**Who it is for**
An instrument rental firm hires out bench stages for moving probes, cameras, optics and samples under a controller. Its units are packed, re-rigged and run hard by people who don't own them.

**Product**
A compact motorised XY linear stage, fastened to a bench or plate. The controller is separate.

**Performance**
- Travel: 101.6 mm in X, 50.8 mm in Y
- Payload: 15.9 kg anywhere in the field, at rest or scanning
- Push from the work: 44 N while moving, 89 N at rest
- Speed: 15 mm/s; smallest step 5 µm or finer
- Holds its place with the power off
- Running into either end by mistake does no harm

**Size and surroundings**
- Overall height up to 85 mm; longest side up to 290 mm, without cables
- Mass up to 2 kg without cables
- Indoor air from -18 to 82 °C, scanning without pause for a shift

**Must fit**
- Payload face: four 6-32 UNC threads on 40.64 × 18.54 mm
- NEMA 17 motors, so that the firm's spares fit
- 24 V controller, 1.2 A a phase; one six-pin plug for each motor, and one four-pin plug for each axis's normally closed end signals

**Service**
- A technician can take out play, and change motors and worn parts, with hand tools

**Business**
- 400 stages a year, built to order
- Works cost up to 500 US dollars a stage
- The maker is a motion-equipment firm with CNC machining, grinding, presswork and an assembly room. It has regular suppliers for castings, mouldings, extrusions, sheet metal, forgings, printed parts, heat treatment and finishing.

---

**What the loads come to**

The payload weighs 15.9 × 9.81 = 156 N. The hard case is X moving while Y holds that weight off to one side. The drive must then overcome guide drag as well as the work's 44 N. With the power off, 89 N must not move either axis.

**Two crossed slides, nearly one design**

I stack two slides at right angles. A single moving plate between two fixed drives would be lower, but it needs a frame around the whole field and long cross-guides. Stacking lets both axes share every made piece except base and screw, which serves the cost limit.

Each base is its travel plus 83.5 mm: 185.1 and 134.3 mm. The carriage is 70 mm long and the end pegs stand 3 mm high, so the hard limits are 109.1 and 58.3 mm apart.

The motor sits in line. The lower slide is then 47 + 14 + 27 + 185.1 + 10.2 = 283.3 mm long, inside 290, so a folded belt drive has nothing to earn. A 42 mm motor is taller than the slide, so it sets the screw's height: 22.6 mm leaves 1.6 mm under the motor. With the carriage face at 31 mm, the upper motor's top is at 31 + 22.6 + 21 = 74.6 mm.

**Holding still without power**

A belt on a 10 mm pulley turns 89 N into about 0.45 N m, more than the motor's 0.32 N m holding torque, and it lets go when the power does. A screw with a fine lead locks itself. I take M10 × 1: a 200-step motor moves 5 µm a full step and 2.5 µm a half step, and 15 turns a second give 15 mm/s. A 5 mm lead would give 12.5 µm even on half steps.

At a thread friction of 0.15 the screw needs about 0.98 N mm per newton, plus 25 N mm idle. The motor's 0.18 N m at speed therefore gives (180 - 25) / 0.98 = 158 N at the nut. I rate the drive at 130 N, with a peak of 155 N.

**Sliding pads instead of ball rails**

Ball rails run lighter, but each slide would need two rails and several blocks, all bought, and worn ones can't be tightened. I use 45° dovetail ways with four angle pads of filled PTFE in each carriage. A centred payload presses on four faces of 32 × 2.9 mm: 156 × 1.41 / 371 = 0.59 MPa.

At Y's far stop the payload is 35.6 mm from X's centre line. That is 5.55 N m of roll, and the upper motor's overhang takes off about 0.5. On pads 22 mm long I allow 3.6 N m for steady running, so the 5.1 N m left need 22 × 5.1 / 3.6 = 31.2 mm; the pads are 32 mm long. The upper carriage could do with less, but keeping it alike costs only about 60 g. I estimate 725 N in all on the lower carriage's pads and 2 MPa at the worst ones. Drag is 725 × 0.09 = 65 N; with the work's 44 N the drive needs 109 N, or 109 × 0.98 + 25 = 132 N mm of the motor's 180.

Two slits leave one jaw of the carriage on a 2 mm web. Two bolts draw the jaw in and take out play. Each pad has two pegs pressed into the carriage, and the way shuts it in, so no cement is needed.

**Making the long pieces light**

The bases are an H-section of about 380 mm², so the pair weighs 0.33 kg in 6061-T6. Steel would weigh 0.95 kg and take the stage past 2 kg. At 800 bases a year one extrusion die serves both lengths; only ways, ends and holes are machined. The section also carries the cleat grooves and a channel for the far switch's wires.

Carriages, blocks and plates are milled from 6061-T6 bar. Castings would still need nearly every face machined, and 800 of each a year is little to spread tooling over.

**Holding the screw at one end**

Two 6 × 13 × 3.5 mm angular contact bearings, face to face, take thrust both ways. They stand 0.6 mm proud of their seat, so the steel retainer clamps the rings and not the block. The screw ends 24.3 mm short of the end of its base. A bearing there would be a third support to line up with bearings and nut. At the far stop the nut still has 4.2 mm of screw beyond it.

The nut is PTFE-filled acetal, pressed into the carriage. A set screw leans a tongue of its thread against the screw as it wears.

Motor and bearings are both located, so a rigid sleeve would force any misalignment into them. The steel coupling has nine cross slits between two clamp hubs. Its front hub also holds the inner rings against the screw's shoulder. The motor plate is 14 mm thick, which leaves 25 mm for the motor's shaft; 10 mm would leave 21, and a common 24 mm shaft would run into the screw.

**Ends that can be hit**

A sealed switch stands beside an acetal peg at each end. Its button is 1.1 mm higher and trips after 0.3 mm, which leaves 0.8 mm to stop in. Stopping from 15 mm/s in that distance takes 15² / 1.6 = 141 mm/s², a few newtons with the full load. If the controller fails, the peg takes the drive's 155 N over about 15 mm², or 10 MPa.

**Leads without a chain**

Each motor has a jacketed lead to a six-pin plug. A P-clip on the block holds each slide's limit cable, which ends in a four-pin plug. The upper pair hangs loose and follows the lower carriage; at these travels a chain would add more bulk than order.

**Putting it together and taking it apart**

Pads and nut go into the carriage, and bearings and retainer into the block. Block, screw and coupling join the base, and the front clamp is tightened while both ends can still be pressed together. The motor, already bolted to its plate, is pushed on and held by two screws from below; a hole in the plate reaches the rear clamp. The carriage winds on from the far end, and the end plate closes the slide. Two cleats hold the upper slide on the lower carriage; they are bolted down before the upper carriage goes on, since it overhangs their bolts.

For new pads or a new nut, the end plate comes off and the carriage winds out. Changing the lower motor means lifting the stage off its bench, the price of hiding those screws underneath.

**Check against the brief**

- Travel: met; 109.1 and 58.3 mm between pegs.
- Payload: not shown yet. At rest the worst pads carry 2 MPa, and their creep at 82 °C is to be worked out. When scanning, the roll is 5.1 N m at Y's far end and about 4 N m at the near one, where the motor's overhang adds to it; the pads allow 3.6 × 32 / 22 = 5.2 N m in steady running, under 3% more, on an assumed figure. Pad wear is to be tested before release; if it is too fast, pads and carriage must grow longer.
- Push: while moving, 109 N against a rated 130 N by calculation. An off-centre push also yaws the carriage, and at a pad friction of 0.14 the need is 145 N, inside the peak only, so this is to be tested. Neither sum counts the yaw or the jaw's preload; both must be worked out first. The 89 N at rest is held by the screw; pad pressure under it is to be tested.
- Speed and step: met; 15 mm/s and 2.5 µm on half steps.
- Power-off hold: met by the screw's friction, 0.15 against a thread slope of 1 / (9.35 π) = 0.034.
- End impact: not shown. The peg sees 10 MPa at full speed by calculation; a slower motor pushes harder, up to (320 - 25) / 0.98 = 301 N, or 20 MPa. The hot peg's strength is to be worked out, and the impact tested.
- Height and length: met; 74.6 and 283.3 mm.
- Mass: met; about 1.8 kg.
- Air and duty: likely, but not proven. The windings warm by an estimated 75 K. In air of 82 °C that makes 82 + 75 = 157 °C, and the hotter copper's resistance adds about 8: 165 °C. The motor is therefore built to class H (180 °C), with leads and grease to suit. Those 15 K to spare rest on an estimate, so the rise is to be measured. Whether the nut's press fit, once crept at 82 °C, still grips at -18 °C is to be worked out; if not, the nut needs a firmer hold. The motor's torque when hot, and what its heat does to the switch and peg in the block, are to be tested. A class B spare (130 °C) runs without pause only up to 50 °C, and a quarter of the time at 82 °C; which class the firm's spares are is still to be asked.
- Interfaces: met for payload threads, supply and plugs, and for NEMA 17 motors with the usual 5 mm shaft, up to 25 mm long. A motor body longer than 53 mm would take the stage past 290 mm.
- Service: met for play, motors, pads and nut. A nut must be chilled to -40 °C before it goes in, so spare nuts come ready pressed into a carriage, which hand tools can change.
- Volume: the processes suit 400 a year.
- Cost: not costed; suppliers' prices must be set against the 500 US dollars. Shared pieces, the common extrusion and sliding pads serve it; class H motors add to it.

Left loose, the stage tips towards the upper motor. It must be cleated to the bench by the lower base's grooves. Two more of the cleats between the slides, with four bolts, come loose in each stage's box; the bench needs four 6-32 threads on the payload's pattern.

design.py (build123d, millimetres) builds the pieces and their assembly, and ends with product, the parts list, where each made piece names the folder of its shop programs. Its other words: bodies: what moves as one, the first standing still; joins: how the copies of a body hold; joints: a tree, each at 0 in the pose drawn; stops: copies that meet at the end of a range; couples: gears, screws, belts and cables; followers: pushed along until they touch; cables: drawn only; order: each copy with the way it comes from, and how far; show: about six seconds of the product at work; stands: false if it is held, hung or bolted down; mounted: what a wall, door or bench holds; carries: the load of its use; yearly: how many are made in a year; spec: the ratings, loads, sizes and flows of such a product; drives: what moves each axis; tools: tool points with their payload; tolerances: datums, sizes and fits that matter, by piece. Part 1 of 2:

FILE: design.py
"""Compact XY stage: two motorised dovetail slides, crossed and joined by two cleats.

A slide's own frame: x runs along it from the motor block's face toward the end plate,
z = 0 is the underside of its base, and switches and cables lie on its -y side.
"""
import math

from build123d import *


# ---- The stack
TRAVEL_X, TRAVEL_Y = 101.6, 50.8  # rated travel of the lower and the upper slide
BASE_EXTRA = 83.5  # a base is so much longer than its travel
BASE_X, BASE_Y = TRAVEL_X + BASE_EXTRA, TRAVEL_Y + BASE_EXTRA
DECK_Z = 31  # carriage face
AXIS_Z = 22.6  # lead screw
POSE_X, POSE_Y = 73, 64.2  # middle of each carriage, from its motor block
CLEATED_AT = 60.7  # middle of the cleats, along the upper base
PATTERN_L, PATTERN_W = 40.64, 18.54  # hole pattern of the slide family
PATTERN_HOLE = 3.65  # clears a 6-32 bolt

# ---- Threads: major diameter, pitch, tap drill
UNC6 = (3.505, 0.794, 2.7)  # 6-32 UNC
UNC8 = (4.166, 0.794, 3.4)  # 8-32 UNC
UNF10 = (4.826, 0.794, 4.05)  # 10-32 UNF
M2_5, M3 = (2.5, 0.45, 2.05), (3, 0.5, 2.5)
M2_5_CLEAR, M2_5_HEAD_ROOM = 2.7, 5
M3_CLEAR, M3_HEAD_ROOM = 3.4, 6
LEAD_D, LEAD = 10, 1  # rolled screw, single start, right hand, lead true to 0.076 in 250
DRILL_POINT = 140  # carbide drills leave this cone in blind holes
LEAD_IN = 0.3  # chamfer at bores, seats and shaft ends

# ---- Base: an H-section with a vee way outside each rail
FOOT_Y = 16.5
GROOVE_Y, GROOVE_Z0, GROOVE_Z1 = 14.6, 4.2, 6.6  # takes the cleats' lips
RIB_Z = 7.4  # the flank leans in above this
NECK_Y = 14.9
WAY_Y, WAY_Z = 17.6, 16.4  # where the two 45 degree faces of a way would meet
WAY_LAND = 0.4  # cut off that edge
WAY_RISE = WAY_Y - NECK_Y
RAIL_Z = WAY_Z + WAY_RISE
RAIL_IN_Y = 12.2
CHANNEL_Y = 7.7
WEB_Z0, WEB_Z1 = 5.8, 11.2  # web and lower channel
SHELF_Y, SHELF_Z0, SHELF_Z1 = 4.2, 1.8, 3.2  # carries the far switch's wires
DIE_R = 0.4  # corners of the extrusion
END_SCREW_Y, END_SCREW_Z = 11.43, 10.5
END_THREAD_DEEP, END_DRILL_DEEP = 14.5, 17
DOWEL_D, DOWEL_L = 3, 10  # two dowels set the block on the base
DOWEL_PRESS = 2.97  # press fit in the block
DOWEL_SLIP, DOWEL_OUT, DOWEL_DEEP = 3.02, 4, 5.5  # hole in the base
BASE_DOWEL_Y, BASE_DOWEL_Z = 4.5, 8.5

# ---- Carriage
CAR_L, CAR_W = 70, 45.75
SKIRT_Z, BELLY_Z = 13.3, 15.5
PAD_T, PAD_PLAY, PAD_R, PAD_BEVEL = 1.5, 0.03, 0.5, 0.3  # four angle pads line the two vees
PAD_X, PAD_L = 18.5, 32
PAD_UPPER, PAD_LOWER = 5, 4  # its two legs
PEG_HOLE, PEG_D, PEG_L = 3, 3.08, 3  # two pegs on a pad's back are pressed into the vee and take its drag; the way then shuts it in
PEG_PITCH, PEG_Y, PEG_DEEP = 25, 2.6, 3.8  # PEG_Y: from the vee's root
VEE_Y = WAY_Y + (PAD_T + PAD_PLAY) * math.sqrt(2)  # root of the carriage's vee, level with the way's edge
LIP_Y, ROOF_Z, ROOF_IN_Y = 16.9, 20, 11.5
ROOF_OUT_Y = VEE_Y + WAY_Z - ROOF_Z
PASSAGE_D = 11.5
MOUNT_DEEP, MOUNT_DRILL_DEEP = 7.9, 10
SLIT_W = 0.8
TOP_SLIT_Y, TOP_SLIT_Z = 16.6, 23  # the jaw hangs on the web between the two slits, and takes up 0.16 at 0.7 of yield
LOW_SLIT_Y, LOW_SLIT_Z = 13.8, 28.6
FIT_X, FIT_Z = 13.5, 23.5  # places of the fit bolts
FIT_CLEAR, FIT_SPOT_D, FIT_SPOT = 4.5, 8.4, 0.5
MESH_Z = 25.7  # a set screw here leans the nut's tongue into the thread
CAR_EDGE, CAR_CORNER = 0.3, 0.4

# ---- Drive nut
NUT_BORE, NUT_D = 19, 19.09  # it goes in chilled to -40 C, and is still tight at -18 C
NUT_Z0, NUT_Z1, NUT_BEVEL = 16.7, 30.9, 0.5  # it stands on the floor of its bore
KEY_L, KEY_W, KEY_Y, KEY_Z, KEY_PLAY = 15, 8, 1, 15.6, 0.04  # a key under it, off centre, lines the thread up one way round only
NUT_MOUTH_D, NUT_MOUTH_X, NUT_MOUTH_POINT = 10.5, -8, 118  # leads the screw in
TONGUE_Z, TONGUE_SLOT_W = 26, 2.5  # a slot frees the mesh side of the thread, which then hinges at the foot
TONGUE_R, TONGUE_OFF, TONGUE_FLAT_Y = 9.7, 0.5, -9  # that tongue stands clear of the bore, and has a flat for the mesh screw
NUT_SLIT_W, NUT_SLIT_Y = 0.6, 2
NUT_SAW_D, NUT_SAW_X = 32, 16.3  # the slits keep the arc of the saw, whose centre lies level with the top

# ---- End plate and motor block
PLATE_W, PLATE_Z0 = 46.5, 1.7
END_T, END_Z1 = 10.2, 28.8
END_HOLE_Z0, END_HOLE_Z1 = 8.6, 20.8
END_CLEAR, END_HEAD_ROOM, END_HEAD_DEEP = 5.1, 9.5, 2.8
NOTCH_Y, NOTCH_W, NOTCH_Z = -5, 4.4, 5.8  # wires pass under both plates here
WIRE_WAY_W, WIRE_WAY_R, WIRE_WAY_DEEP = 2.5, 6.85, 3.5
WIRE_WAY_TURN, WIRE_WAY_RUN = 115, 6  # the groove leaves its arc at this angle and runs on to the switch
BLOCK_L, BLOCK_Z0, BLOCK_Z1 = 27, 15.4, 35.3
FLANGE_T = 6
PAIR_BORE, PAIR_D, PAIR_W = 6, 13, 3.5  # two 718/6 angular contact bearings, face to face, carry the screw both ways and sideways
INNER_FACE_D, OUTER_FACE_D, CAGE_SUNK = 8.2, 11, 0.3  # where the faces of their rings end
SHOULDER_X = -0.8  # the screw's shoulder and the pair's front face lie behind a lip
PAIR_X = SHOULDER_X - 2 * PAIR_W  # its rear face
PAIR_PROUD = 0.6  # the outer ring stands proud, so that the retainer clamps even the narrowest matched pair of ISO 492
ROOM_X = PAIR_X + PAIR_PROUD
ROOM_W, ROOM_Z, ROOM_R = 26, 33.6, 6.5  # the coupling's room, open below
ROOM_BEVEL = 1.6  # clears the fillets of the motor plate's tenon
BOSS_D = 18  # backs the bearings' seat below the bridge
RETAINER_L, RETAINER_W, RETAINER_T, RETAINER_Y = 25, 20, 2, 9
RETAINER_BORE = 9.2  # clears the inner ring and the coupling's nose
RETAINER_THREAD_DEEP, RETAINER_DRILL_DEEP = 4.7, 5.5
CLIP_X, CLIP_Z, CLIP_FLOOR_Y, CLIP_ROOM = -17.3, 19.4, -19.9, 10.4
JOIN_X, JOIN_Y = -23, 16.5  # two screws hold the motor plate from below
JOIN_THREAD_DEEP, JOIN_DRILL_DEEP = 6.5, 8.5
EDGE = 0.3

# ---- Limit switches and hard stops
SWITCH_L, SWITCH_H, SWITCH_T, SWITCH_R = 9.5, 13.3, 5.3, 2
SWITCH_PLAY, SWITCH_POCKET_R = 0.1, 1.7
SWITCH_Y = SWITCH_T - PLATE_W / 2  # floor of its pocket
SWITCH_Z_BLOCK, SWITCH_Z_END = 23.4, 18.9
POST_D, POST_L, POST_X, POST_PITCH = 2.2, 2, 3.5, 8.3  # moulded posts
POST_HOLE, POST_DEEP = 2.4, 2.4  # the posts take the push; silicone adhesive keeps the switch in, and lets it be changed
BUTTON_D, BUTTON_OUT, BUTTON_OFF, BUTTON_STROKE = 3.4, 4.1, 3.4, 1.7  # it trips after 0.3; the stop acts 0.8 later
LEAD_EXIT_X = 8.1  # its leads leave so far behind its face
STOP_D, STOP_H, STOP_R = 6, 3, 0.8
STOP_HOLE, STOP_SHANK, STOP_SHANK_L, STOP_DEEP = 3, 3.06, 5.2, 5.8  # shank
BARB_ROOT, BARB_RAMP, BARB_GAP = 2.7, 1, 0.7  # the barb at its tip
STOP_Y, STOP_Z_BLOCK, STOP_Z_END = -14.7, 23.4, 26.3

# ---- Motor plate and motor (NEMA 17: four M3 on a 31 square, pilot 22)
MOTOR_W, MOTOR_PITCH, PILOT_D, PILOT_H = 42, 31, 22, 2
MOUNT_T, MOUNT_CORNER, MOUNT_HEAD_DEEP = 14, 4, 8  # thick enough to keep a 24 mm motor shaft off the screw
MOUNT_BORE = PILOT_D + 0.03  # centres the motor
CRADLE_L, CRADLE_W, CRADLE_T = 8, 39, 5  # the plate reaches under the block's bridge
TENON_H, TENON_PLAY, TENON_R = 4, 0.06, 1.5  # and up into the coupling's room, which centres it
KEY_HOLE_D = 5.5  # reaches the coupling's rear screw from below
MOTOR_X = -BLOCK_L - MOUNT_T
FRONT_CAP, STATOR_L, REAR_CAP = 10, 26, 11
MOTOR_L = FRONT_CAP + STATOR_L + REAR_CAP
CAP_ROUND, STATOR_ROUND = 54, 50  # the corners are turned to these diameters
CAP_BLEND, STATOR_BLEND = 4, 1.5  # and blended into the flats
MOTOR_THREAD_DEEP, CAP_ROOM_D, CAP_ROOM_H = 4.5, 37, 4.5
SHAFT_D, SHAFT_L, SHAFT_FLAT = 5, 20, 0.5  # the stock shaft
ROTOR_D, AIR_GAP, ROTOR_TEETH, MAGNET_T = 26, 0.1, 50, 2
POLES, POLE_W, POLE_SHOE, COIL_T, COIL_HEAD = 8, 5, 1, 2, 3
BEARING_D, BEARING_W, RACE_D, RACE_GAP = 16, 5, 8.5, 0.05  # 625 ball bearings
FRONT_WALL, REAR_WALL = 0.5, 1.5  # from the motor's faces to its bearings
TIE_L, TIE_HEAD_D, TIE_HEAD_H = 39.5, 5.4, 2
BADGE_D, DIMPLE_D, DIMPLE_R, DIMPLE_TURN = 31, 1.6, 20, 32  # marks of the rear cap
MOTOR_LEAD_AT, MOTOR_LEAD_OUT, WIRE_D = 42.5, 3, 1.1

# ---- Coupling
COUPLING_D, COUPLING_L, NOSE_L = 18, 24, 2.3  # its nose reaches through the retainer to the inner rings
COUPLING_X = PAIR_X - NOSE_L - COUPLING_L / 2
FLEX_SLITS, FLEX_W, FLEX_PITCH, FLEX_BRIDGE = 9, 0.6, 1.3, 3.5  # slits from either side in turn let it follow the screw
HUB_L = (COUPLING_L - (FLEX_SLITS - 1) * FLEX_PITCH - FLEX_W) / 2
CLAMP_OFF, CLAMP_SEAT = 5, 5  # one screw a hub, tightened with 1 N m
CLAMP_AT = (COUPLING_L - HUB_L) / 2

# ---- Lead screws: they end in the air, short of the end plate, and the nut steadies them
SCREW_SHORT, SCREW_CHAMFER = 24.3, 0.7
JOURNAL_D, JOURNAL_L = 5.99, 15  # 6 h6 once it is plated

# ---- Cleats
CLEAT_L, CLEAT_H, CLEAT_BEVEL = 30.48, 6.35, 0.5
CLEAT_Y0, CLEAT_Y1, CLEAT_LIP_Y = FOOT_Y + 0.3, 24, GROOVE_Y + 0.4
HEEL_W, HEEL_H = 1.2, 0.3  # it stands on its heel and its lip only

# ---- Bought screws: thread, length, head diameter and height, socket
CLEAT_BOLT = (UNC6, 11.1, 5.7, 3.5, 2.78)
CLAMP_SCREW = (M2_5, 10, 4.5, 2.5, 2)
END_SCREW = (UNF10, 15.9, 9.1, 2.6, 3.18)
FIT_BOLT = (UNC8, 15.9, 7.9, 2.2, 3.9)
CLIP_SCREW = (UNC6, 7.9, 6.6, 1.9, 1.98)
MOTOR_SCREW = (M3, 10, 5.5, 3, 2.5)
MESH_L, MESH_KEY = 12.7, 2.38
SUNK_L, SUNK_HEAD_D, SUNK_KEY = 6, 5.6, 1.5  # the retainer's countersunk M2.5

# ---- Cable clip, label, plugs
CLIP_D, CLIP_W, CLIP_T, CLIP_BEND, CLIP_HOLE, CLIP_HX, CLIP_END, CLIP_GAP = 4, 10, 1.2, 1, 4.4, 10, 15, 0.2
LABEL_L, LABEL_W, LABEL_T, LABEL_X = 41, 10.5, 0.1, -8.5
PIN_PITCH, PIN_D = 6.35, 2.1  # soft-shell power plugs on a 1/4 in grid
PLUG_L, SILO_D, SILO_R, SILO_BORE = 24, 6.2, 2, 3.8
LIMIT_NOSE = 13  # so far the contacts' tubes stand out of the limit plug's body
SHROUD_L, SHROUD_W, SHROUD_H, SHROUD_R = 14.5, 24, 16, 0.6  # the motor plug's pins stand in a plain shroud
SHROUD_WALL, SHROUD_DEEP, SHROUD_KEY = 1.1, 12.5, 2.5  # two filled corners inside key it
CATCH_L, CATCH_W, CATCH_OUT = 3.5, 6, 1.2  # a ramp on each side takes the socket's latch
BOOT_T, BOOT_STEP, BOOT_CONE, BOOT_END = 1, 3.5, 23, 26  # a boot's wall; its shoulder, cone and neck end so far behind the plug
# Sections of the boots, from the collar to the neck: x, width, height, corner radius
MOTOR_BOOT = ((7.5, 22, 16, 5), (0, 22, 16, 5), (-1.5, 21, 15, 5), (-BOOT_STEP, 16.5, 11.5, 5), (-BOOT_CONE, 11, 11, 5.4), (-BOOT_END, 11, 11, 5.4))
LIMIT_BOOT = ((4, 28, 9, 3.5), (0, 28, 9, 3.5), (-1.5, 27, 9, 3.5), (-BOOT_STEP, 22, 8.5, 3.5), (-BOOT_CONE, 9, 9, 4.4), (-BOOT_END, 9, 9, 4.4))
MOTOR_PINS, LIMIT_PINS = (3, 2), (4, 1)
MOTOR_CABLE_D, LIMIT_CABLE_D, SWITCH_WIRE_D = 3.6, 4.2, 1  # the clip squeezes the limit cable
SLEEVE_D = 5.2  # shrink tube stiffens each cable where it enters its boot

BOTH = (-1, 1)
UP = (Align.CENTER, Align.CENTER, Align.MIN)
DOWN = (Align.CENTER, Align.CENTER, Align.MAX)


def facing(origin, normal):
    """A work plane at a point of a face, with the face's outward normal."""
    return Plane(origin=origin, z_dir=normal)


def mirrored(half):
    """A closed outline from its half on the positive side."""
    return [*half, *((-a, b) for a, b in reversed(half))]


def drilled(d, depth, point=DRILL_POINT, mouth=0.0, thread=None):
    """What a drill takes out below z = 0. mouth: its chamfer; thread: diameter and depth of a tapped length."""
    r = d / 2
    top = thread[0] / 2 if thread else r
    rim = [(top + mouth, 0), (top, -mouth)] if mouth else [(top, 0)]
    step = [(top, -thread[1]), (r, -thread[1])] if thread else []
    with BuildPart(mode=Mode.PRIVATE) as hole:
        with BuildSketch(Plane.XZ):
            Polygon((0, 0), (0, -depth - r / math.tan(math.radians(point / 2))), (r, -depth), *step[::-1], *rim[::-1], align=None)
        revolve(axis=Axis.Z)
    return hole.part


def tapped(thread, depth, drill_depth, mouth=0.0):
    return drilled(thread[2], drill_depth, mouth=mouth, thread=(thread[0], depth))


# ---------------------------------------------------------------- made pieces
def base_outline(stock=0.0):
    """Half of the base's section. stock: what the extrusion carries on the ways before they are milled."""
    out = stock * math.sqrt(2)
    return [
        (CHANNEL_Y, WEB_Z0), (CHANNEL_Y, SHELF_Z1), (SHELF_Y, SHELF_Z1), (SHELF_Y, SHELF_Z0), (CHANNEL_Y, SHELF_Z0), (CHANNEL_Y, 0),
        (FOOT_Y, 0), (FOOT_Y, GROOVE_Z0), (GROOVE_Y, GROOVE_Z0), (GROOVE_Y, GROOVE_Z1), (FOOT_Y, GROOVE_Z1),
        (FOOT_Y, RIB_Z), (NECK_Y, RIB_Z + FOOT_Y - NECK_Y), (NECK_Y, WAY_Z - WAY_RISE), *([(NECK_Y + out, WAY_Z - WAY_RISE)] if stock else []),
        (WAY_Y - WAY_LAND, WAY_Z - WAY_LAND - out), (WAY_Y - WAY_LAND, WAY_Z + WAY_LAND + out), (NECK_Y + out, RAIL_Z),
        (RAIL_IN_Y, RAIL_Z), (CHANNEL_Y, RAIL_Z - RAIL_IN_Y + CHANNEL_Y), (CHANNEL_Y, WEB_Z1),
    ]


def base_section(stock=0.0):
    with BuildSketch(mode=Mode.PRIVATE) as section:
        Polygon(*mirrored(base_outline(stock)), align=None)
        fillet([v for v in section.vertices() if abs(v.X) < RAIL_IN_Y + DIE_R or v.Y < GROOVE_Z0 / 2], DIE_R)
    return section.sketch


def base(length):
    with BuildPart() as rail:
        extrude(Plane.YZ * base_section(), amount=length)
        chamfer([e for e in rail.edges().group_by(Axis.X)[-1] if abs(e.center().Y) > NECK_Y + DIE_R and e.center().Z > WAY_Z - WAY_RISE], LEAD_IN)  # leads the pads on
        with Locations(*[facing((x, s * END_SCREW_Y, END_SCREW_Z), (way, 0, 0)) for x, way in ((0, -1), (length, 1)) for s in BOTH]):
            add(tapped(UNF10, END_THREAD_DEEP, END_DRILL_DEEP), mode=Mode.SUBTRACT)
        with Locations(*[facing((0, s * BASE_DOWEL_Y, BASE_DOWEL_Z), (-1, 0, 0)) for s in BOTH]):
            add(drilled(DOWEL_SLIP, DOWEL_DEEP, mouth=LEAD_IN), mode=Mode.SUBTRACT)
    return rail.part


def make_lower_base():
    return base(BASE_X)


def make_upper_base():
    return base(BASE_Y)


def pad_places():
    """In the carriage: two pads in the -y vee, then two in the +y vee."""
    return [Rot(0, 0, turn) * Pos(s * PAD_X, VEE_Y, WAY_Z) * Rot(135, 0, 0) for turn in (180, 0) for s in BOTH]


def peg_places():
    """In a pad: the roots of its pegs, z pointing out of their holes."""
    return [Pos(s * PEG_PITCH / 2, PEG_Y, 0) for s in BOTH]


def make_carriage():
    side = CAR_W / 2
    half = [
        (ROOF_IN_Y - ROOF_Z + BELLY_Z, BELLY_Z), (ROOF_IN_Y, ROOF_Z), (ROOF_OUT_Y, ROOF_Z), (VEE_Y, WAY_Z),
        (LIP_Y, WAY_Z - VEE_Y + LIP_Y), (LIP_Y, SKIRT_Z), (side, SKIRT_Z), (side, DECK_Z),
    ]
    with BuildPart() as carriage:
        with BuildSketch(Plane.YZ):
            Polygon(*mirrored(half), align=None)
        extrude(amount=CAR_L / 2, both=True)
        chamfer([e for e in carriage.edges().filter_by(Axis.Z) if abs(e.center().Y) > VEE_Y], CAR_CORNER)
        chamfer(carriage.edges().group_by(Axis.Z)[-1], CAR_EDGE)
        with BuildSketch(Plane.YZ):  # screw passage, and the two slits that free the jaw
            with Locations((0, AXIS_Z)):
                Circle(PASSAGE_D / 2)
            with Locations((TOP_SLIT_Y, TOP_SLIT_Z)):
                Rectangle(SLIT_W, DECK_Z, align=(Align.CENTER, Align.MIN))
            with Locations((LOW_SLIT_Y, LOW_SLIT_Z)):
                Rectangle(SLIT_W, LOW_SLIT_Z - SKIRT_Z, align=(Align.CENTER, Align.MAX))
        extrude(amount=CAR_L, both=True, mode=Mode.SUBTRACT)
        with Locations((0, 0, DECK_Z)):
            add(drilled(NUT_BORE, DECK_Z - NUT_Z0, 180, LEAD_IN), mode=Mode.SUBTRACT)
            with GridLocations(PATTERN_L, PATTERN_W, 2, 2):  # payload and cleat holes, 6-32 UNC
                add(tapped(UNC6, MOUNT_DEEP, MOUNT_DRILL_DEEP, LEAD_IN), mode=Mode.SUBTRACT)
        with BuildSketch(Plane.XY.offset(NUT_Z0)):  # slot for the nut's key
            with Locations((0, KEY_Y)):
                SlotOverall(KEY_L, KEY_W)
        extrude(amount=BELLY_Z - NUT_Z0, mode=Mode.SUBTRACT)
        with Locations(*[facing((s * FIT_X, side, FIT_Z), (0, 1, 0)) for s in BOTH]):
            Cylinder(FIT_SPOT_D / 2, FIT_SPOT, align=DOWN, mode=Mode.SUBTRACT)
            Cylinder(FIT_CLEAR / 2, side - LOW_SLIT_Y, align=DOWN, mode=Mode.SUBTRACT)
            Cylinder(UNC8[0] / 2, side, align=DOWN, mode=Mode.SUBTRACT)
        with Locations(facing((0, -side, MESH_Z), (0, -1, 0))):
            add(drilled(UNF10[0], side, 180, LEAD_IN), mode=Mode.SUBTRACT)
        with Locations(*[seat * peg for seat in pad_places() for peg in peg_places()]):
            add(drilled(PEG_HOLE, PEG_DEEP), mode=Mode.SUBTRACT)
    return carriage.part


def make_bearing_pad():
    """An angle along x. The back of its upper leg lies on z = 0, with the pegs below it."""
    with BuildPart() as pad:
        with BuildSketch(Plane.YZ) as section:
            Polygon((0, 0), (PAD_UPPER, 0), (PAD_UPPER, PAD_T), (PAD_T, PAD_T), (PAD_T, PAD_LOWER), (0, PAD_LOWER), align=None)
            fillet(section.vertices().sort_by_distance((PAD_T, PAD_T))[0], PAD_R)
            chamfer(section.vertices().sort_by_distance((0, 0))[0], PAD_BEVEL)  # clears the vee's root
        extrude(amount=PAD_L / 2, both=True)
        with Locations(*peg_places()):
            Cylinder(PEG_D / 2, PEG_L, align=DOWN)
        chamfer(pad.edges().group_by(Axis.Z)[0], LEAD_IN)
    return pad.part


def make_drive_nut():
    with BuildPart() as nut:
        with Locations((0, 0, NUT_Z0)):
            Cylinder(NUT_D / 2, NUT_Z1 - NUT_Z0, align=UP)
        chamfer(nut.edges().group_by(Axis.Z)[0], NUT_BEVEL)
        with BuildSketch(Plane.XY.offset(NUT_Z0)):
            with Locations((0, KEY_Y)):
                SlotOverall(KEY_L - KEY_PLAY, KEY_W - KEY_PLAY)
        extrude(amount=KEY_Z - NUT_Z0)
        with Locations(facing((-NUT_D, 0, AXIS_Z), (-1, 0, 0))):
            Cylinder(LEAD_D / 2, 2 * NUT_D, align=DOWN, mode=Mode.SUBTRACT)
            add(drilled(NUT_MOUTH_D, NUT_D + NUT_MOUTH_X, NUT_MOUTH_POINT), mode=Mode.SUBTRACT)
        with Locations(*[facing((s * NUT_SAW_X, -s * NUT_SLIT_Y, NUT_Z1), (0, 1, 0)) for s in BOTH]):
            Cylinder(NUT_SAW_D / 2, NUT_SLIT_W, mode=Mode.SUBTRACT)
        with Locations((0, NUT_SLIT_W / 2 - NUT_SLIT_Y, TONGUE_Z)):
            Box(NUT_D, NUT_D, TONGUE_SLOT_W, align=(Align.CENTER, Align.MAX, Align.MIN), mode=Mode.SUBTRACT)
        with BuildSketch(Plane.XY.offset(TONGUE_Z)):
            Rectangle(2 * NUT_D, NUT_D, align=(Align.CENTER, Align.MAX))
            with Locations((0, TONGUE_OFF)):
                Circle(TONGUE_R, mode=Mode.SUBTRACT)
            with Locations((0, TONGUE_FLAT_Y)):
                Rectangle(NUT_D, NUT_D, align=(Align.CENTER, Align.MAX))
        extrude(amount=NUT_Z0 - TONGUE_Z, mode=Mode.SUBTRACT)
    return nut.part


def thread_length(base_length):
    return base_length - SCREW_SHORT - SHOULDER_X


def lead_screw(base_length):
    """Along z: the shoulder lies on z = 0, the journal below it."""
    with BuildPart() as screw:
        Cylinder(LEAD_D / 2, thread_length(base_length), align=UP)
        chamfer(screw.edges().filter_by(GeomType.CIRCLE), SCREW_CHAMFER)
        Cylinder(JOURNAL_D / 2, JOURNAL_L, align=DOWN)
        chamfer(screw.edges().group_by(Axis.Z)[0], LEAD_IN)
    return screw.part


def make_lower_lead_screw():
    return lead_screw(BASE_X)


def make_upper_lead_screw():
    return lead_screw(BASE_Y)


def flex_slits():
    """The coupling's cross slits, from the nose end: height, and the side in x that each is sawn from."""
    return [(((FLEX_SLITS - 1) / 2 - k) * FLEX_PITCH, (-1) ** k) for k in range(FLEX_SLITS)]


def make_coupling():
    """Along z, the nose on top. One wall is slit lengthwise, so that each hub is a clamp."""
    with BuildPart() as coupling:
        Cylinder(COUPLING_D / 2, COUPLING_L)
        chamfer(coupling.edges().filter_by(GeomType.CIRCLE), LEAD_IN)
        with Locations((0, 0, COUPLING_L / 2)):
            Cylinder(INNER_FACE_D / 2, NOSE_L, align=UP)
        with Locations((0, 0, COUPLING_L / 2 + NOSE_L)):
            add(drilled(PAIR_BORE, NOSE_L + COUPLING_L - HUB_L, mouth=LEAD_IN), mode=Mode.SUBTRACT)
        with Locations(facing((0, 0, -COUPLING_L / 2), (0, 0, -1))):
            add(drilled(SHAFT_D, COUPLING_L / 2, mouth=LEAD_IN), mode=Mode.SUBTRACT)
        Box(COUPLING_D, FLEX_W, 2 * COUPLING_L, align=(Align.MIN, Align.CENTER, Align.CENTER), mode=Mode.SUBTRACT)
        with Locations(*[(side * FLEX_BRIDGE, 0, z) for z, side in flex_slits()]):
            Box(COUPLING_D, 2 * COUPLING_D, FLEX_W, mode=Mode.SUBTRACT)
        with Locations(*[facing((CLAMP_OFF, 0, s * CLAMP_AT), (0, 1, 0)) for s in BOTH]):
            Cylinder(M2_5_CLEAR / 2, COUPLING_D, align=UP, mode=Mode.SUBTRACT)
            Cylinder(M2_5[0] / 2, COUPLING_D, align=DOWN, mode=Mode.SUBTRACT)
            with Locations((0, 0, CLAMP_SEAT)):
                Cylinder(M2_5_HEAD_ROOM / 2, COUPLING_D, align=UP, mode=Mode.SUBTRACT)
    return coupling.part


def make_bearing_retainer():
    """It bears on the outer rings with z = 0."""
    with BuildPart() as retainer:
        with BuildSketch():
            SlotOverall(RETAINER_L, RETAINER_W, rotation=90)
            Circle(RETAINER_BORE / 2, mode=Mode.SUBTRACT)
        extrude(amount=RETAINER_T)
        with Locations(*[(0, s * RETAINER_Y, RETAINER_T) for s in BOTH]):
            CounterSinkHole(M2_5_CLEAR / 2, SUNK_HEAD_D / 2, counter_sink_angle=90)
    return retainer.part


def wire_way():
    """The middle of the groove in the end plate, as (y, z): foot, start and end of the arc, and its end at the switch."""
    turn = math.radians(WIRE_WAY_TURN)
    start = (WIRE_WAY_R - END_SCREW_Y, END_SCREW_Z)
    end = (WIRE_WAY_R * math.cos(turn) - END_SCREW_Y, END_SCREW_Z + WIRE_WAY_R * math.sin(turn))
    return (start[0], PLATE_Z0), start, end, (end[0] - WIRE_WAY_RUN * math.sin(turn), end[1] + WIRE_WAY_RUN * math.cos(turn))


def make_end_plate():
    foot, start, end, switch = wire_way()
    with BuildPart() as plate:
        with Locations((0, 0, PLATE_Z0)):
            Box(END_T, PLATE_W, END_Z1 - PLATE_Z0, align=(Align.MIN, Align.CENTER, Align.MIN))
        chamfer(plate.edges().group_by(Axis.X)[0] + plate.edges().group_by(Axis.X)[-1], EDGE)
        with BuildSketch(Plane.YZ):
            with Locations((SWITCH_Y, SWITCH_Z_END)):
                Rectangle(SWITCH_T, SWITCH_H + 2 * SWITCH_PLAY, align=(Align.MAX, Align.CENTER))
            with Locations((NOTCH_Y, 0)):
                SlotOverall(2 * NOTCH_Z, NOTCH_W, rotation=90)
            with Locations(*[(s * y / 2, z) for s in BOTH for y, z in ((PATTERN_L, END_HOLE_Z0), (PATTERN_W, END_HOLE_Z1))]):
                Circle(PATTERN_HOLE / 2)  # either pair mates with another slide's carriage
        extrude(amount=END_T, mode=Mode.SUBTRACT)
        with Locations(facing((0, STOP_Y, STOP_Z_END), (-1, 0, 0))):
            add(drilled(STOP_HOLE, END_T, mouth=LEAD_IN), mode=Mode.SUBTRACT)
        with BuildSketch(Plane.YZ.offset(END_T)):
            with BuildLine() as way:
                Line(foot, start)
                RadiusArc(start, end, -WIRE_WAY_R)
                Line(end, switch)
            SlotArc(way.wire(), WIRE_WAY_W)
        extrude(amount=-WIRE_WAY_DEEP, mode=Mode.SUBTRACT)
        with Locations(*[facing((END_T, s * END_SCREW_Y, END_SCREW_Z), (1, 0, 0)) for s in BOTH]):
            CounterBoreHole(END_CLEAR / 2, END_HEAD_ROOM / 2, END_HEAD_DEEP)
        with Locations(*[facing((POST_X, SWITCH_Y, SWITCH_Z_END + s * POST_PITCH / 2), (0, -1, 0)) for s in BOTH]):
            Cylinder(POST_HOLE / 2, POST_DEEP, align=DOWN, mode=Mode.SUBTRACT)
    return plate.part


def make_motor_block():
    rear = Plane.YZ.offset(-BLOCK_L)
    with BuildPart() as block:
        with Locations((0, 0, PLATE_Z0)):
            Box(BLOCK_L, PLATE_W, BLOCK_Z1 - PLATE_Z0, align=(Align.MAX, Align.CENTER, Align.MIN))
        chamfer(block.edges().group_by(Axis.X)[-1], EDGE)
        with BuildSketch(rear) as relief:  # behind the flange the block is a bridge
            Rectangle(PLATE_W, BLOCK_Z0, align=(Align.CENTER, Align.MIN))
            with Locations((0, AXIS_Z)):
                Circle(BOSS_D / 2, mode=Mode.SUBTRACT)
            fillet([v for v in relief.vertices() if abs(v.X) < BOSS_D / 2 and v.Y >= BLOCK_Z0 - EDGE], ROOM_R)
        extrude(amount=BLOCK_L - FLANGE_T, mode=Mode.SUBTRACT)
        with BuildSketch(rear) as room:
            side = ROOM_W / 2
            Polygon(*mirrored([(side + ROOM_BEVEL, 0), (side + ROOM_BEVEL, BLOCK_Z0), (side, BLOCK_Z0 + ROOM_BEVEL), (side, ROOM_Z)]), align=None)
            fillet(room.vertices().group_by(Axis.Y)[-1], ROOM_R)
        extrude(amount=BLOCK_L + ROOM_X, mode=Mode.SUBTRACT)
        with BuildSketch(Plane.YZ):
            with Locations((0, AXIS_Z)):
                Circle(OUTER_FACE_D / 2)
            with Locations((NOTCH_Y, 0)):
                SlotOverall(2 * NOTCH_Z, NOTCH_W, rotation=90)
        extrude(amount=ROOM_X, mode=Mode.SUBTRACT)
        with Locations(facing((ROOM_X, 0, AXIS_Z), (-1, 0, 0))):  # one seat for both bearings, 13 H7
            add(drilled(PAIR_D, SHOULDER_X - ROOM_X, 180, LEAD_IN), mode=Mode.SUBTRACT)
        with Locations(*[facing((ROOM_X, s * RETAINER_Y, AXIS_Z), (-1, 0, 0)) for s in BOTH]):
            add(tapped(M2_5, RETAINER_THREAD_DEEP, RETAINER_DRILL_DEEP), mode=Mode.SUBTRACT)
        with Locations(*[facing((-FLANGE_T, s * END_SCREW_Y, END_SCREW_Z), (-1, 0, 0)) for s in BOTH]):
            CounterBoreHole(END_CLEAR / 2, END_HEAD_ROOM / 2, END_HEAD_DEEP, FLANGE_T)
        with Locations(*[facing((0, s * BASE_DOWEL_Y, BASE_DOWEL_Z), (1, 0, 0)) for s in BOTH]):
            add(drilled(DOWEL_PRESS, FLANGE_T, mouth=LEAD_IN), mode=Mode.SUBTRACT)
        with Locations(facing((0, STOP_Y, STOP_Z_BLOCK), (1, 0, 0))):
            add(drilled(STOP_HOLE, STOP_DEEP, mouth=LEAD_IN), mode=Mode.SUBTRACT)
        with Locations(*[facing((JOIN_X, s * JOIN_Y, BLOCK_Z0), (0, 0, -1)) for s in BOTH]):
            add(tapped(M3, JOIN_THREAD_DEEP, JOIN_DRILL_DEEP), mode=Mode.SUBTRACT)
        with BuildSketch(Plane.XZ.offset(-SWITCH_Y)):  # switch pocket, open to the front
            with Locations((0, SWITCH_Z_BLOCK)):
                RectangleRounded(2 * (SWITCH_L + SWITCH_PLAY), SWITCH_H + 2 * SWITCH_PLAY, SWITCH_POCKET_R)
        extrude(amount=SWITCH_T, mode=Mode.SUBTRACT)
        with BuildSketch(Plane.XZ.offset(PLATE_W / 2)):  # its wires run down behind it
            with Locations((-LEAD_EXIT_X, BLOCK_Z0)):
                SlotCenterToCenter(2 * (SWITCH_Z_BLOCK + POST_PITCH / 2 - BLOCK_Z0), WIRE_WAY_W, rotation=90)
        extrude(amount=-SWITCH_T - WIRE_WAY_W, mode=Mode.SUBTRACT)
        with Locations(*[facing((-POST_X, SWITCH_Y, SWITCH_Z_BLOCK + s * POST_PITCH / 2), (0, -1, 0)) for s in BOTH]):
            Cylinder(POST_HOLE / 2, POST_DEEP, align=DOWN, mode=Mode.SUBTRACT)
        with BuildSketch(Plane.XZ.offset(-CLIP_FLOOR_Y)):  # arched recess of the cable clip
            with Locations((CLIP_X, CLIP_Z)):
                Circle(CLIP_ROOM / 2)
                Rectangle(CLIP_ROOM, CLIP_ROOM, align=(Align.CENTER, Align.MAX))
        extrude(amount=PLATE_W, mode=Mode.SUBTRACT)
        with Locations(facing((CLIP_X, CLIP_FLOOR_Y, CLIP_Z), (0, -1, 0))):
            Cylinder(UNC6[0] / 2, -CLIP_FLOOR_Y, align=DOWN, mode=Mode.SUBTRACT)
    return block.part


def make_motor_plate():
    """The motor bears on x = 0, the block on x = MOUNT_T."""
    with BuildPart() as plate:
        with BuildSketch(Plane.YZ) as outline:
            with Locations((0, AXIS_Z)):
                Rectangle(MOTOR_W, MOTOR_W)
            chamfer(outline.vertices(), MOUNT_CORNER)
        extrude(amount=MOUNT_T)
        chamfer(plate.edges().group_by(Axis.X)[-1], EDGE)
        with BuildSketch(Plane.YZ.offset(MOUNT_T)) as cradle:
            with Locations((0, BLOCK_Z0)):
                Rectangle(CRADLE_W, CRADLE_T, align=(Align.CENTER, Align.MAX))
                Rectangle(ROOM_W - TENON_PLAY, TENON_H, align=(Align.CENTER, Align.MIN))
            fillet([v for v in cradle.vertices().group_by(Axis.Y)[1] if abs(v.X) < ROOM_W / 2], TENON_R)
        extrude(amount=CRADLE_L)
        chamfer([e for e in plate.edges().group_by(Axis.X)[-1].filter_by(Axis.Z) if e.center().Z > BLOCK_Z0], LEAD_IN)
        with Locations(facing((0, 0, AXIS_Z), (-1, 0, 0))):
            add(drilled(MOUNT_BORE, MOUNT_T + CRADLE_L, mouth=LEAD_IN), mode=Mode.SUBTRACT)
        with Locations(facing((MOUNT_T, 0, AXIS_Z), (1, 0, 0))):
            with GridLocations(MOTOR_PITCH, MOTOR_PITCH, 2, 2):
                CounterBoreHole(M3_CLEAR / 2, M3_HEAD_ROOM / 2, MOUNT_HEAD_DEEP)
        with Locations(*[(JOIN_X - MOTOR_X, s * JOIN_Y, BLOCK_Z0) for s in BOTH]):
            Cylinder(M3_CLEAR / 2, CRADLE_T, align=DOWN, mode=Mode.SUBTRACT)
        with Locations((COUPLING_X - CLAMP_AT - MOTOR_X, -CLAMP_OFF, AXIS_Z)):
            Cylinder(KEY_HOLE_D / 2, MOTOR_W, align=DOWN, mode=Mode.SUBTRACT)
    return plate.part


def make_hard_stop():
    with BuildPart() as stop:
        Cylinder(STOP_D / 2, STOP_H, align=UP)
        fillet(stop.edges().group_by(Axis.Z)[-1], STOP_R)
        with BuildSketch(Plane.XZ.shift_origin((0, 0, -STOP_SHANK_L))):
            Polygon((0, 0), (BARB_ROOT / 2, 0), (STOP_SHANK / 2, BARB_RAMP), (STOP_SHANK / 2, STOP_SHANK_L), (0, STOP_SHANK_L), align=None)
            with Locations((BARB_ROOT / 2, BARB_RAMP)):
                Rectangle(STOP_SHANK, BARB_GAP, align=Align.MIN, mode=Mode.SUBTRACT)
        revolve(axis=Axis.Z)
    return stop.part


def cleat_outline():
    """As (y, z), with y measured from the bolt holes; the lip points to -y."""
    outline = [
        (CLEAT_Y1, 0), (CLEAT_Y1, CLEAT_H - CLEAT_BEVEL), (CLEAT_Y1 - CLEAT_BEVEL, CLEAT_H), (CLEAT_LIP_Y, CLEAT_H), (CLEAT_LIP_Y, GROOVE_Z0), (CLEAT_Y0, GROOVE_Z0),
        (CLEAT_Y0, HEEL_H), (CLEAT_Y1 - HEEL_W, HEEL_H), (CLEAT_Y1 - HEEL_W, 0),
    ]
    return [(y - PATTERN_L / 2, z) for y, z in outline]


def make_cleat():
    with BuildPart() as cleat:
        with BuildSketch(Plane.YZ):
            Polygon(*cleat_outline(), align=None)
        extrude(amount=CLEAT_L / 2, both=True)
        with GridLocations(PATTERN_W, 0, 2, 1):
            Hole(PATTERN_HOLE / 2)
    return cleat.part


# ---------------------------------------------------------------- bought pieces
def screw(thread, length, head_d, head_h, key, button=False, lobes=False):
    """A socket screw; its head bears on z = 0."""
    with BuildPart() as part:
        if button:
            with BuildSketch(Plane.XZ):
                with BuildLine():
                    rim, top = (head_d / 2, 0.2 * head_h), (0.7 * key, head_h)
                    Polyline(top, (0, head_h), (0, 0), (head_d / 2, 0), rim)
                    RadiusArc(rim, top, -0.6 * head_d)
                make_face()
            revolve(axis=Axis.Z)
        else:
            Cylinder(head_d / 2, head_h, align=UP)
            chamfer(part.edges().group_by(Axis.Z)[-1], 0.1 * head_h)
        Cylinder(thread[0] / 2, length, align=DOWN)
        chamfer(part.edges().group_by(Axis.Z)[0], 0.6 * thread[1])
        with BuildSketch(Plane.XY.offset(head_h)):
            if lobes:
                Circle(key / 2)
                with PolarLocations(0.55 * key, 6):
                    Circle(0.19 * key, mode=Mode.SUBTRACT)
            else:
                RegularPolygon(key / 2, 6, major_radius=False)
        extrude(amount=-0.65 * head_h, mode=Mode.SUBTRACT)
    return part.part


def make_cleat_bolt():
    return screw(*CLEAT_BOLT)


def make_coupling_screw():
    return screw(*CLAMP_SCREW)


def make_end_screw():
    return screw(*END_SCREW, button=True)


def make_fit_bolt():
    return screw(*FIT_BOLT, button=True, lobes=True)


def make_clip_screw():
    return screw(*CLIP_SCREW, button=True)


def make_motor_screw():
    return screw(*MOTOR_SCREW)


def make_mesh_screw():
    with BuildPart() as part:
        Cylinder(UNF10[0] / 2, MESH_L, align=DOWN)
        chamfer(part.edges().filter_by(GeomType.CIRCLE), 0.6 * UNF10[1])
        with BuildSketch():
            RegularPolygon(MESH_KEY / 2, 6, major_radius=False)
        extrude(amount=-MESH_KEY, mode=Mode.SUBTRACT)
    return part.part


def make_dowel_pin():
    with BuildPart() as pin:
        Cylinder(DOWEL_D / 2, DOWEL_L, align=UP)
        chamfer(pin.edges().filter_by(GeomType.CIRCLE), LEAD_IN)
    return pin.part


def make_retainer_screw():
    """The top of its head lies on z = 0."""
    with BuildPart() as part:
        Cone(M2_5[0] / 2, SUNK_HEAD_D / 2, (SUNK_HEAD_D - M2_5[0]) / 2, align=DOWN)
        Cylinder(M2_5[0] / 2, SUNK_L, align=DOWN)
        chamfer(part.edges().group_by(Axis.Z)[0], 0.6 * M2_5[1])
        with BuildSketch():
            RegularPolygon(SUNK_KEY / 2, 6, major_radius=False)
        extrude(amount=-0.7 * SUNK_KEY, mode=Mode.SUBTRACT)
    return part.part


def make_screw_bearing_outer_ring():
    """With the balls and their cage, which lie sunk between the rings' faces."""
    with BuildPart() as part:
        add(ring(OUTER_FACE_D, PAIR_D, PAIR_W))
        with Locations((0, 0, CAGE_SUNK)):
            add(ring(INNER_FACE_D + 2 * RACE_GAP, OUTER_FACE_D, PAIR_W - 2 * CAGE_SUNK))
    return part.part


def make_screw_bearing_inner_ring():
    return ring(PAIR_BORE, INNER_FACE_D, PAIR_W)


def motor_section(corner_d, blend):
    """The motor's frame lies below z = 0, its shaft points to +z, its leads leave toward -y."""
    with BuildSketch(mode=Mode.PRIVATE) as section:
        Rectangle(MOTOR_W, MOTOR_W)
        Circle(corner_d / 2, mode=Mode.INTERSECT)
        fillet(section.vertices(), blend)
        with GridLocations(MOTOR_PITCH, MOTOR_PITCH, 2, 2):
            Circle(M3[0] / 2, mode=Mode.SUBTRACT)
    return section.sketch


def make_motor_front_cap():
    with BuildPart() as cap:
        extrude(motor_section(CAP_ROUND, CAP_BLEND), amount=-FRONT_CAP)
        chamfer(cap.faces().sort_by(Axis.Z)[-1].outer_wire().edges(), EDGE)
        Cylinder(PILOT_D / 2, PILOT_H, align=UP)
        Hole(SHAFT_D / 2 + 0.1)
        with Locations((0, 0, -FRONT_CAP)):
            Cylinder(CAP_ROOM_D / 2, CAP_ROOM_H, align=UP, mode=Mode.SUBTRACT)
            Cylinder(BEARING_D / 2, FRONT_CAP - FRONT_WALL, align=UP, mode=Mode.SUBTRACT)
            Cylinder(BEARING_D / 2 - 2, FRONT_CAP, align=UP, mode=Mode.SUBTRACT)
    return cap.part


def motor_leads_section():
    with BuildSketch(mode=Mode.PRIVATE) as wires:
        with GridLocations(1.05 * WIRE_D, 1.05 * WIRE_D, *MOTOR_PINS):
            Circle(WIRE_D / 2)
        Rectangle(2 * WIRE_D, 1.2 * WIRE_D)
    return wires.sketch


def make_motor_rear_cap():
    with BuildPart() as cap:
        extrude(Plane.XY.offset(-MOTOR_L) * motor_section(CAP_ROUND, CAP_BLEND), amount=REAR_CAP)
        chamfer(cap.faces().sort_by(Axis.Z)[0].outer_wire().edges(), 2 * EDGE)
        with Locations((0, 0, REAR_CAP - MOTOR_L)):
            Cylinder(CAP_ROOM_D / 2, CAP_ROOM_H, align=DOWN, mode=Mode.SUBTRACT)
            Cylinder(BEARING_D / 2, REAR_CAP - REAR_WALL, align=DOWN, mode=Mode.SUBTRACT)
            Cylinder(BEARING_D / 2 - 2, REAR_CAP - REAR_WALL + 0.4, align=DOWN, mode=Mode.SUBTRACT)
        with Locations((0, 0, -MOTOR_L)):
            Cylinder(BADGE_D / 2, EDGE, align=UP, mode=Mode.SUBTRACT)  # shallow seat of the rating label
            with GridLocations(MOTOR_PITCH, MOTOR_PITCH, 2, 2):
                Cylinder(TIE_HEAD_D / 2 + 0.1, TIE_HEAD_H, align=UP, mode=Mode.SUBTRACT)
            with PolarLocations(DIMPLE_R, 4, DIMPLE_TURN):
                Cylinder(DIMPLE_D / 2, 1, align=UP, mode=Mode.SUBTRACT)
        with Locations((0, -MOTOR_W / 2, -MOTOR_LEAD_AT - 1.1 * WIRE_D)):  # the leads' way to the coils
            Box(3.4 * WIRE_D, (MOTOR_W - CAP_ROOM_D) / 2 + 3, REAR_CAP / 3.5, align=(Align.CENTER, Align.MIN, Align.MIN), mode=Mode.SUBTRACT)
            with Locations((0, (MOTOR_W - CAP_ROOM_D) / 2, 0)):
                Box(3.4 * WIRE_D, 3, REAR_CAP, align=(Align.CENTER, Align.MIN, Align.MIN), mode=Mode.SUBTRACT)
    return cap.part


def make_motor_label():
    with BuildPart() as label:
        with Locations((0, 0, EDGE - MOTOR_L)):
            Cylinder(BADGE_D / 2 - EDGE, LABEL_T, align=DOWN)
    return label.part


def make_motor_stator():
    bore = ROTOR_D / 2 + AIR_GAP
    with BuildPart() as stator:
        with BuildSketch(Plane.XY.offset(-FRONT_CAP)):
            Circle(CAP_ROOM_D / 2)
            Circle(bore + POLE_SHOE, mode=Mode.SUBTRACT)
            with PolarLocations(0, POLES):
                Rectangle(MOTOR_W, POLE_W, align=(Align.MIN, Align.CENTER), mode=Mode.SUBTRACT)
            with PolarLocations(bore, POLES, 180 / POLES):
                Rectangle(4 * POLE_SHOE, POLE_SHOE)
            Circle(bore)
        slots = extrude(amount=-STATOR_L, mode=Mode.PRIVATE)
        extrude(Plane.XY.offset(-FRONT_CAP) * motor_section(STATOR_ROUND, STATOR_BLEND), amount=-STATOR_L)
        add(slots, mode=Mode.SUBTRACT)
    return stator.part


def make_motor_coils():
    inner = ROTOR_D / 2 + AIR_GAP + POLE_SHOE + 0.1
    with BuildPart() as coils:
        for k in range(POLES):
            with BuildSketch(Plane(Rot(0, 0, 360 * k / POLES) * Location(Plane.YZ.offset(inner)))):
                with Locations((0, -FRONT_CAP - STATOR_L / 2)):
                    RectangleRounded(POLE_W + 2 * COIL_T, STATOR_L + 2 * COIL_HEAD, COIL_T)
                    Rectangle(POLE_W, STATOR_L, mode=Mode.SUBTRACT)
            extrude(amount=CAP_ROOM_D / 2 - inner - 0.7)
    return coils.part


def make_motor_rotor():
    cup = (STATOR_L - MAGNET_T) / 2
    with BuildPart() as rotor:
        with Locations((0, 0, SHAFT_L)):
            Cylinder(SHAFT_D / 2, SHAFT_L + MOTOR_L - REAR_WALL, align=DOWN)
        chamfer(rotor.edges().filter_by(GeomType.CIRCLE), LEAD_IN)
        with Locations((SHAFT_FLAT - SHAFT_D / 2, 0, PILOT_H + 1)):
            Box(SHAFT_D, SHAFT_D, SHAFT_L, align=(Align.MAX, Align.CENTER, Align.MIN), mode=Mode.SUBTRACT)
        with Locations((0, 0, -FRONT_CAP)):
            Cylinder(ROTOR_D / 2 - 1.5, STATOR_L, align=DOWN)
        with Locations((0, 0, -MOTOR_L + REAR_WALL + BEARING_W)):  # shoulders for the two bearings
            Cylinder(SHAFT_D / 2 + 1, MOTOR_L - REAR_WALL - 2 * BEARING_W - FRONT_WALL, align=UP)
        for top, shift in ((-FRONT_CAP, 0), (-FRONT_CAP - cup - MAGNET_T, 180 / ROTOR_TEETH)):  # two toothed cups, half a tooth apart
            with BuildSketch(Plane.XY.offset(top)):
                Circle(ROTOR_D / 2)
                with PolarLocations(ROTOR_D / 2, ROTOR_TEETH, shift):
                    Circle(0.45, mode=Mode.SUBTRACT)
            extrude(amount=-cup)
    return rotor.part


def ring(bore, outside, width):
    with BuildPart(mode=Mode.PRIVATE) as part:
        Cylinder(outside / 2, width, align=UP)
        Hole(bore / 2)
    return part.part


def make_motor_bearing_outer_ring():
    return ring(RACE_D + 2 * RACE_GAP, BEARING_D, BEARING_W)


def make_motor_bearing_inner_ring():
    return ring(SHAFT_D, RACE_D, BEARING_W)


def make_motor_tie_screw():
    with BuildPart() as tie:
        Cylinder(TIE_HEAD_D / 2, TIE_HEAD_H, align=DOWN)
        fillet(tie.edges().group_by(Axis.Z)[0], TIE_HEAD_H / 3)
        Cylinder(M3[0] / 2, TIE_L, align=UP)
        with Locations((0, 0, -TIE_HEAD_H)):
            with PolarLocations(0, 2, angular_range=180):
                Box(3, 0.8, 1.4, align=UP, mode=Mode.SUBTRACT)
    return tie.part


def make_motor_leads():
    with BuildPart() as leads:
        extrude(Plane(origin=(0, -MOTOR_W / 2 - MOTOR_LEAD_OUT, -MOTOR_LEAD_AT), x_dir=(1, 0, 0), z_dir=(0, 1, 0)) * motor_leads_section(), amount=MOTOR_LEAD_OUT + (MOTOR_W - CAP_ROOM_D) / 2 + 2 * WIRE_D)
        with Locations((0, WIRE_D - CAP_ROOM_D / 2, -MOTOR_LEAD_AT)):  # up to the coils
            Box(3 * WIRE_D, WIRE_D, MOTOR_LEAD_AT - FRONT_CAP - STATOR_L - COIL_HEAD, align=(Align.CENTER, Align.MIN, Align.MIN))
    return leads.part


def make_limit_switch():
    """Its face lies on x = 0, its posts stand on y = 0."""
    with BuildPart() as case:
        Box(SWITCH_L, SWITCH_T, SWITCH_H, align=(Align.MAX, Align.MAX, Align.CENTER))
        fillet(case.edges().filter_by(Axis.Y).group_by(Axis.X)[0], SWITCH_R)
        with Locations(*[facing((-POST_X, 0, s * POST_PITCH / 2), (0, 1, 0)) for s in BOTH]):
            Cylinder(POST_D / 2, POST_L, align=UP)
        chamfer(case.edges().group_by(Axis.Y)[-1], LEAD_IN)
        with Locations(facing((0, -SWITCH_T / 2, -BUTTON_OFF), (1, 0, 0))):
            Cylinder(BUTTON_D / 2 + 0.05, 2 * BUTTON_STROKE, align=DOWN, mode=Mode.SUBTRACT)
    return case.part


def make_switch_button():
    with BuildPart() as button:
        with Locations(facing((-BUTTON_STROKE, -SWITCH_T / 2, -BUTTON_OFF), (1, 0, 0))):
            Cylinder(BUTTON_D / 2, BUTTON_STROKE + BUTTON_OUT, align=UP)
        fillet(button.edges().group_by(Axis.X)[-1], BUTTON_D / 3)
    return button.part

def make_cable_clip():
    """The lower leg lies on z = 0, the cable runs along y above x = 0, the screw is at +x."""
    r, b = (CLIP_D + CLIP_T) / 2, CLIP_BEND + CLIP_T / 2
    loop_z, leg_z = r + CLIP_T / 2, 1.5 * CLIP_T + CLIP_GAP
    fall = math.degrees(math.asin((loop_z - leg_z - b) / (r + b)))
    bend_x = (r + b) * math.cos(math.radians(fall))
    with BuildPart() as band:
        with BuildLine(Plane.XZ) as path:
            Line((CLIP_END, CLIP_T / 2), (0, CLIP_T / 2))
            CenterArc((0, loop_z), r, -90, -270 - fall)
            CenterArc((bend_x, leg_z + b), b, 180 - fall, 90 + fall)
            Line((bend_x, leg_z), (CLIP_END, leg_z))
        with BuildSketch(Plane(origin=(CLIP_END, 0, CLIP_T / 2), x_dir=(0, 1, 0), z_dir=(-1, 0, 0))):
            Rectangle(CLIP_W, CLIP_T)
        sweep(path=path.line)
        with Locations((CLIP_HX, 0)):
            Hole(CLIP_HOLE / 2)
        fillet(band.edges().filter_by(Axis.Z).group_by(Axis.X)[-1], 0.49 * CLIP_W)
    return band.part


def make_type_label():
    with BuildPart() as label:
        with BuildSketch():
            RectangleRounded(LABEL_W, LABEL_L, 1.5)
        extrude(amount=LABEL_T)
    return label.part


def boot_section(row, inset=0):
    x, wide, high, corner = row
    with BuildSketch(Plane.YZ.offset(x), mode=Mode.PRIVATE) as section:
        RectangleRounded(wide - 2 * inset, high - 2 * inset, corner - inset)
    return section.sketch


def plug_back(rows, length):
    """The body that the boot's collar grips. The cable comes in at x = 0, and the contacts point to +x."""
    with BuildPart(mode=Mode.PRIVATE) as back:
        extrude(boot_section(rows[1], BOOT_T), amount=length)
    return back.part


def contact_bores(pins):
    with BuildPart(mode=Mode.PRIVATE) as bores:
        with Locations(Plane.YZ):
            with GridLocations(PIN_PITCH, PIN_PITCH, *pins):
                Cylinder(SILO_BORE / 2, PLUG_L, align=UP)
    return bores.part


def make_motor_plug():
    rear, side = PLUG_L - SHROUD_L, SHROUD_W / 2
    with BuildPart() as housing:
        add(plug_back(MOTOR_BOOT, rear))
        with BuildSketch(Plane.YZ.offset(rear)):
            RectangleRounded(SHROUD_W, SHROUD_H, SHROUD_R)
        extrude(amount=SHROUD_L)
        with BuildSketch(Plane.YZ.offset(PLUG_L)) as mouth:
            Rectangle(SHROUD_W - 2 * SHROUD_WALL, SHROUD_H - 2 * SHROUD_WALL)
            chamfer(mouth.vertices().group_by(Axis.Y)[0], SHROUD_KEY)
        extrude(amount=-SHROUD_DEEP, mode=Mode.SUBTRACT)
        with BuildSketch():
            Polygon((rear, side), (rear + CATCH_L, side), (rear, side + CATCH_OUT), align=None)
            mirror(about=Plane.XZ)
        extrude(amount=CATCH_W / 2, both=True)
        add(contact_bores(MOTOR_PINS), mode=Mode.SUBTRACT)
    return housing.part


def make_limit_plug():
    """Each contact lies in a tube of its own."""
    span = (LIMIT_PINS[0] - 1) * PIN_PITCH
    with BuildPart() as housing:
        add(plug_back(LIMIT_BOOT, PLUG_L - LIMIT_NOSE))
        with BuildSketch(Plane.YZ.offset(PLUG_L - LIMIT_NOSE)):
            with GridLocations(PIN_PITCH, PIN_PITCH, *LIMIT_PINS):
                RectangleRounded(SILO_D, SILO_D, SILO_R)
            Rectangle(span, SILO_D - SILO_R)
            with Locations((span / 2, SILO_D / 2)):  # a rib on one side keys it
                Rectangle(1, 0.8)
        extrude(amount=LIMIT_NOSE)
        add(contact_bores(LIMIT_PINS), mode=Mode.SUBTRACT)
    return housing.part


def contacts(pins):
    with BuildPart() as part:
        with Locations(Plane.YZ):
            with GridLocations(PIN_PITCH, PIN_PITCH, *pins):
                Cylinder(SILO_BORE / 2, PLUG_L / 3, align=UP)
                Cylinder(PIN_D / 2, PLUG_L - 2, align=UP)
    return part.part


def boot(rows):
    """Heat-shrink sleeve: a collar on the plug's back, a shoulder behind it, and a cone over the cores."""
    with BuildPart() as sleeve:
        loft([boot_section(row) for row in rows], ruled=True)
        loft([boot_section(row, BOOT_T) for row in rows], ruled=True, mode=Mode.SUBTRACT)
    return sleeve.part


def make_motor_plug_contacts():
    return contacts(MOTOR_PINS)


def make_limit_plug_contacts():
    return contacts(LIMIT_PINS)


def make_motor_plug_boot():
    return boot(MOTOR_BOOT)


def make_limit_plug_boot():
    return boot(LIMIT_BOOT)


# ---------------------------------------------------------------- places
LOWER = Location((0, POSE_X, 0), (0, 0, -90))
UPPER = Pos(-CLEATED_AT, 0, DECK_Z)
SLIDES = (LOWER, UPPER)
CARRIAGES = (LOWER * Pos(POSE_X, 0, 0), UPPER * Pos(POSE_Y, 0, 0))
ENDS = (LOWER * Pos(BASE_X, 0, 0), UPPER * Pos(BASE_Y, 0, 0))
FORWARD, BACKWARD, LEFT, RIGHT = Rot(0, 90, 0), Rot(0, -90, 0), Rot(-90, 0, 0), Rot(90, 0, 0)  # turn z to +x, -x, +y, -y
MOTORS = [slide * Pos(MOTOR_X, 0, AXIS_Z) * FORWARD for slide in SLIDES]
SCREWS_DOWN = Rot(0, 0, -90)  # rotor and coupling stand so that the clamp screws face the bench
COUPLINGS = [slide * Pos(COUPLING_X, 0, AXIS_Z) * FORWARD * SCREWS_DOWN for slide in SLIDES]
SCREW_BEARINGS = [slide * Pos(SHOULDER_X - k * PAIR_W, 0, AXIS_Z) * BACKWARD for slide in SLIDES for k in (0, 1)]
RETAINERS = [slide * Pos(PAIR_X, 0, AXIS_Z) * BACKWARD for slide in SLIDES]
SWITCHES = [place for slide, end in zip(SLIDES, ENDS) for place in (slide * Pos(0, SWITCH_Y, SWITCH_Z_BLOCK), end * Pos(0, SWITCH_Y, SWITCH_Z_END) * Rot(0, 180, 0))]
STOPS = [place for slide, end in zip(SLIDES, ENDS) for place in (slide * Pos(0, STOP_Y, STOP_Z_BLOCK) * FORWARD, end * Pos(0, STOP_Y, STOP_Z_END) * BACKWARD)]
CORNERS = [(a * MOTOR_PITCH / 2, b * MOTOR_PITCH / 2) for a in BOTH for b in BOTH]
MOTOR_BEARINGS = [motor * Pos(0, 0, z) for motor in MOTORS for z in (-FRONT_WALL - BEARING_W, REAR_WALL - MOTOR_L)]


def lying(x, y, z, heading, dip=0, roll=0):
    return Pos(x, y, z) * Rot(0, 0, heading) * Rot(0, dip, 0) * Rot(roll, 0, 0)


MOTOR_PLUGS = (lying(-17, 300.5, 10.3, 47, -3, -15), lying(-205.5, 63, 25.5, 93, -20, 28))
LIMIT_PLUGS = (lying(-16, 345, 22, 79, 12, 20), lying(-213, 69, 8.6, 107, -9, -21))

if __name__ == "__main__":
    carriage, pad, nut, coupling, cleat = make_carriage(), make_bearing_pad(), make_drive_nut(), make_coupling(), make_cleat()
    block, motor_plate, end_plate, stop = make_motor_block(), make_motor_plate(), make_end_plate(), make_hard_stop()
    cleat_bolt, coupling_screw, end_screw, fit_bolt = make_cleat_bolt(), make_coupling_screw(), make_end_screw(), make_fit_bolt()
    clip_screw, motor_screw, mesh_screw, dowel = make_clip_screw(), make_motor_screw(), make_mesh_screw(), make_dowel_pin()
    pair_outer, pair_inner, retainer, retainer_screw = make_screw_bearing_outer_ring(), make_screw_bearing_inner_ring(), make_bearing_retainer(), make_retainer_screw()
    front_cap, rear_cap, stator, coils, rotor = make_motor_front_cap(), make_motor_rear_cap(), make_motor_stator(), make_motor_coils(), make_motor_rotor()
    outer_ring, inner_ring, tie, leads = make_motor_bearing_outer_ring(), make_motor_bearing_inner_ring(), make_motor_tie_screw(), make_motor_leads()
    switch, button, clip, label, motor_label = make_limit_switch(), make_switch_button(), make_cable_clip(), make_type_label(), make_motor_label()
    motor_plug, motor_contacts, motor_boot = make_motor_plug(), make_motor_plug_contacts(), make_motor_plug_boot()
    limit_plug, limit_contacts, limit_boot = make_limit_plug(), make_limit_plug_contacts(), make_limit_plug_boot()
    assembly = Compound(children=[
        LOWER * make_lower_base(),  # Lower base-1
        UPPER * make_upper_base(),  # Upper base-1
        LOWER * Pos(SHOULDER_X, 0, AXIS_Z) * FORWARD * make_lower_lead_screw(),  # Lower lead screw-1
        UPPER * Pos(SHOULDER_X, 0, AXIS_Z) * FORWARD * make_upper_lead_screw(),  # Upper lead screw-1
        *[place * carriage for place in CARRIAGES],  # Carriage
        *[place * seat * pad for place in CARRIAGES for seat in pad_places()],  # Bearing pad
        *[place * nut for place in CARRIAGES],  # Drive nut
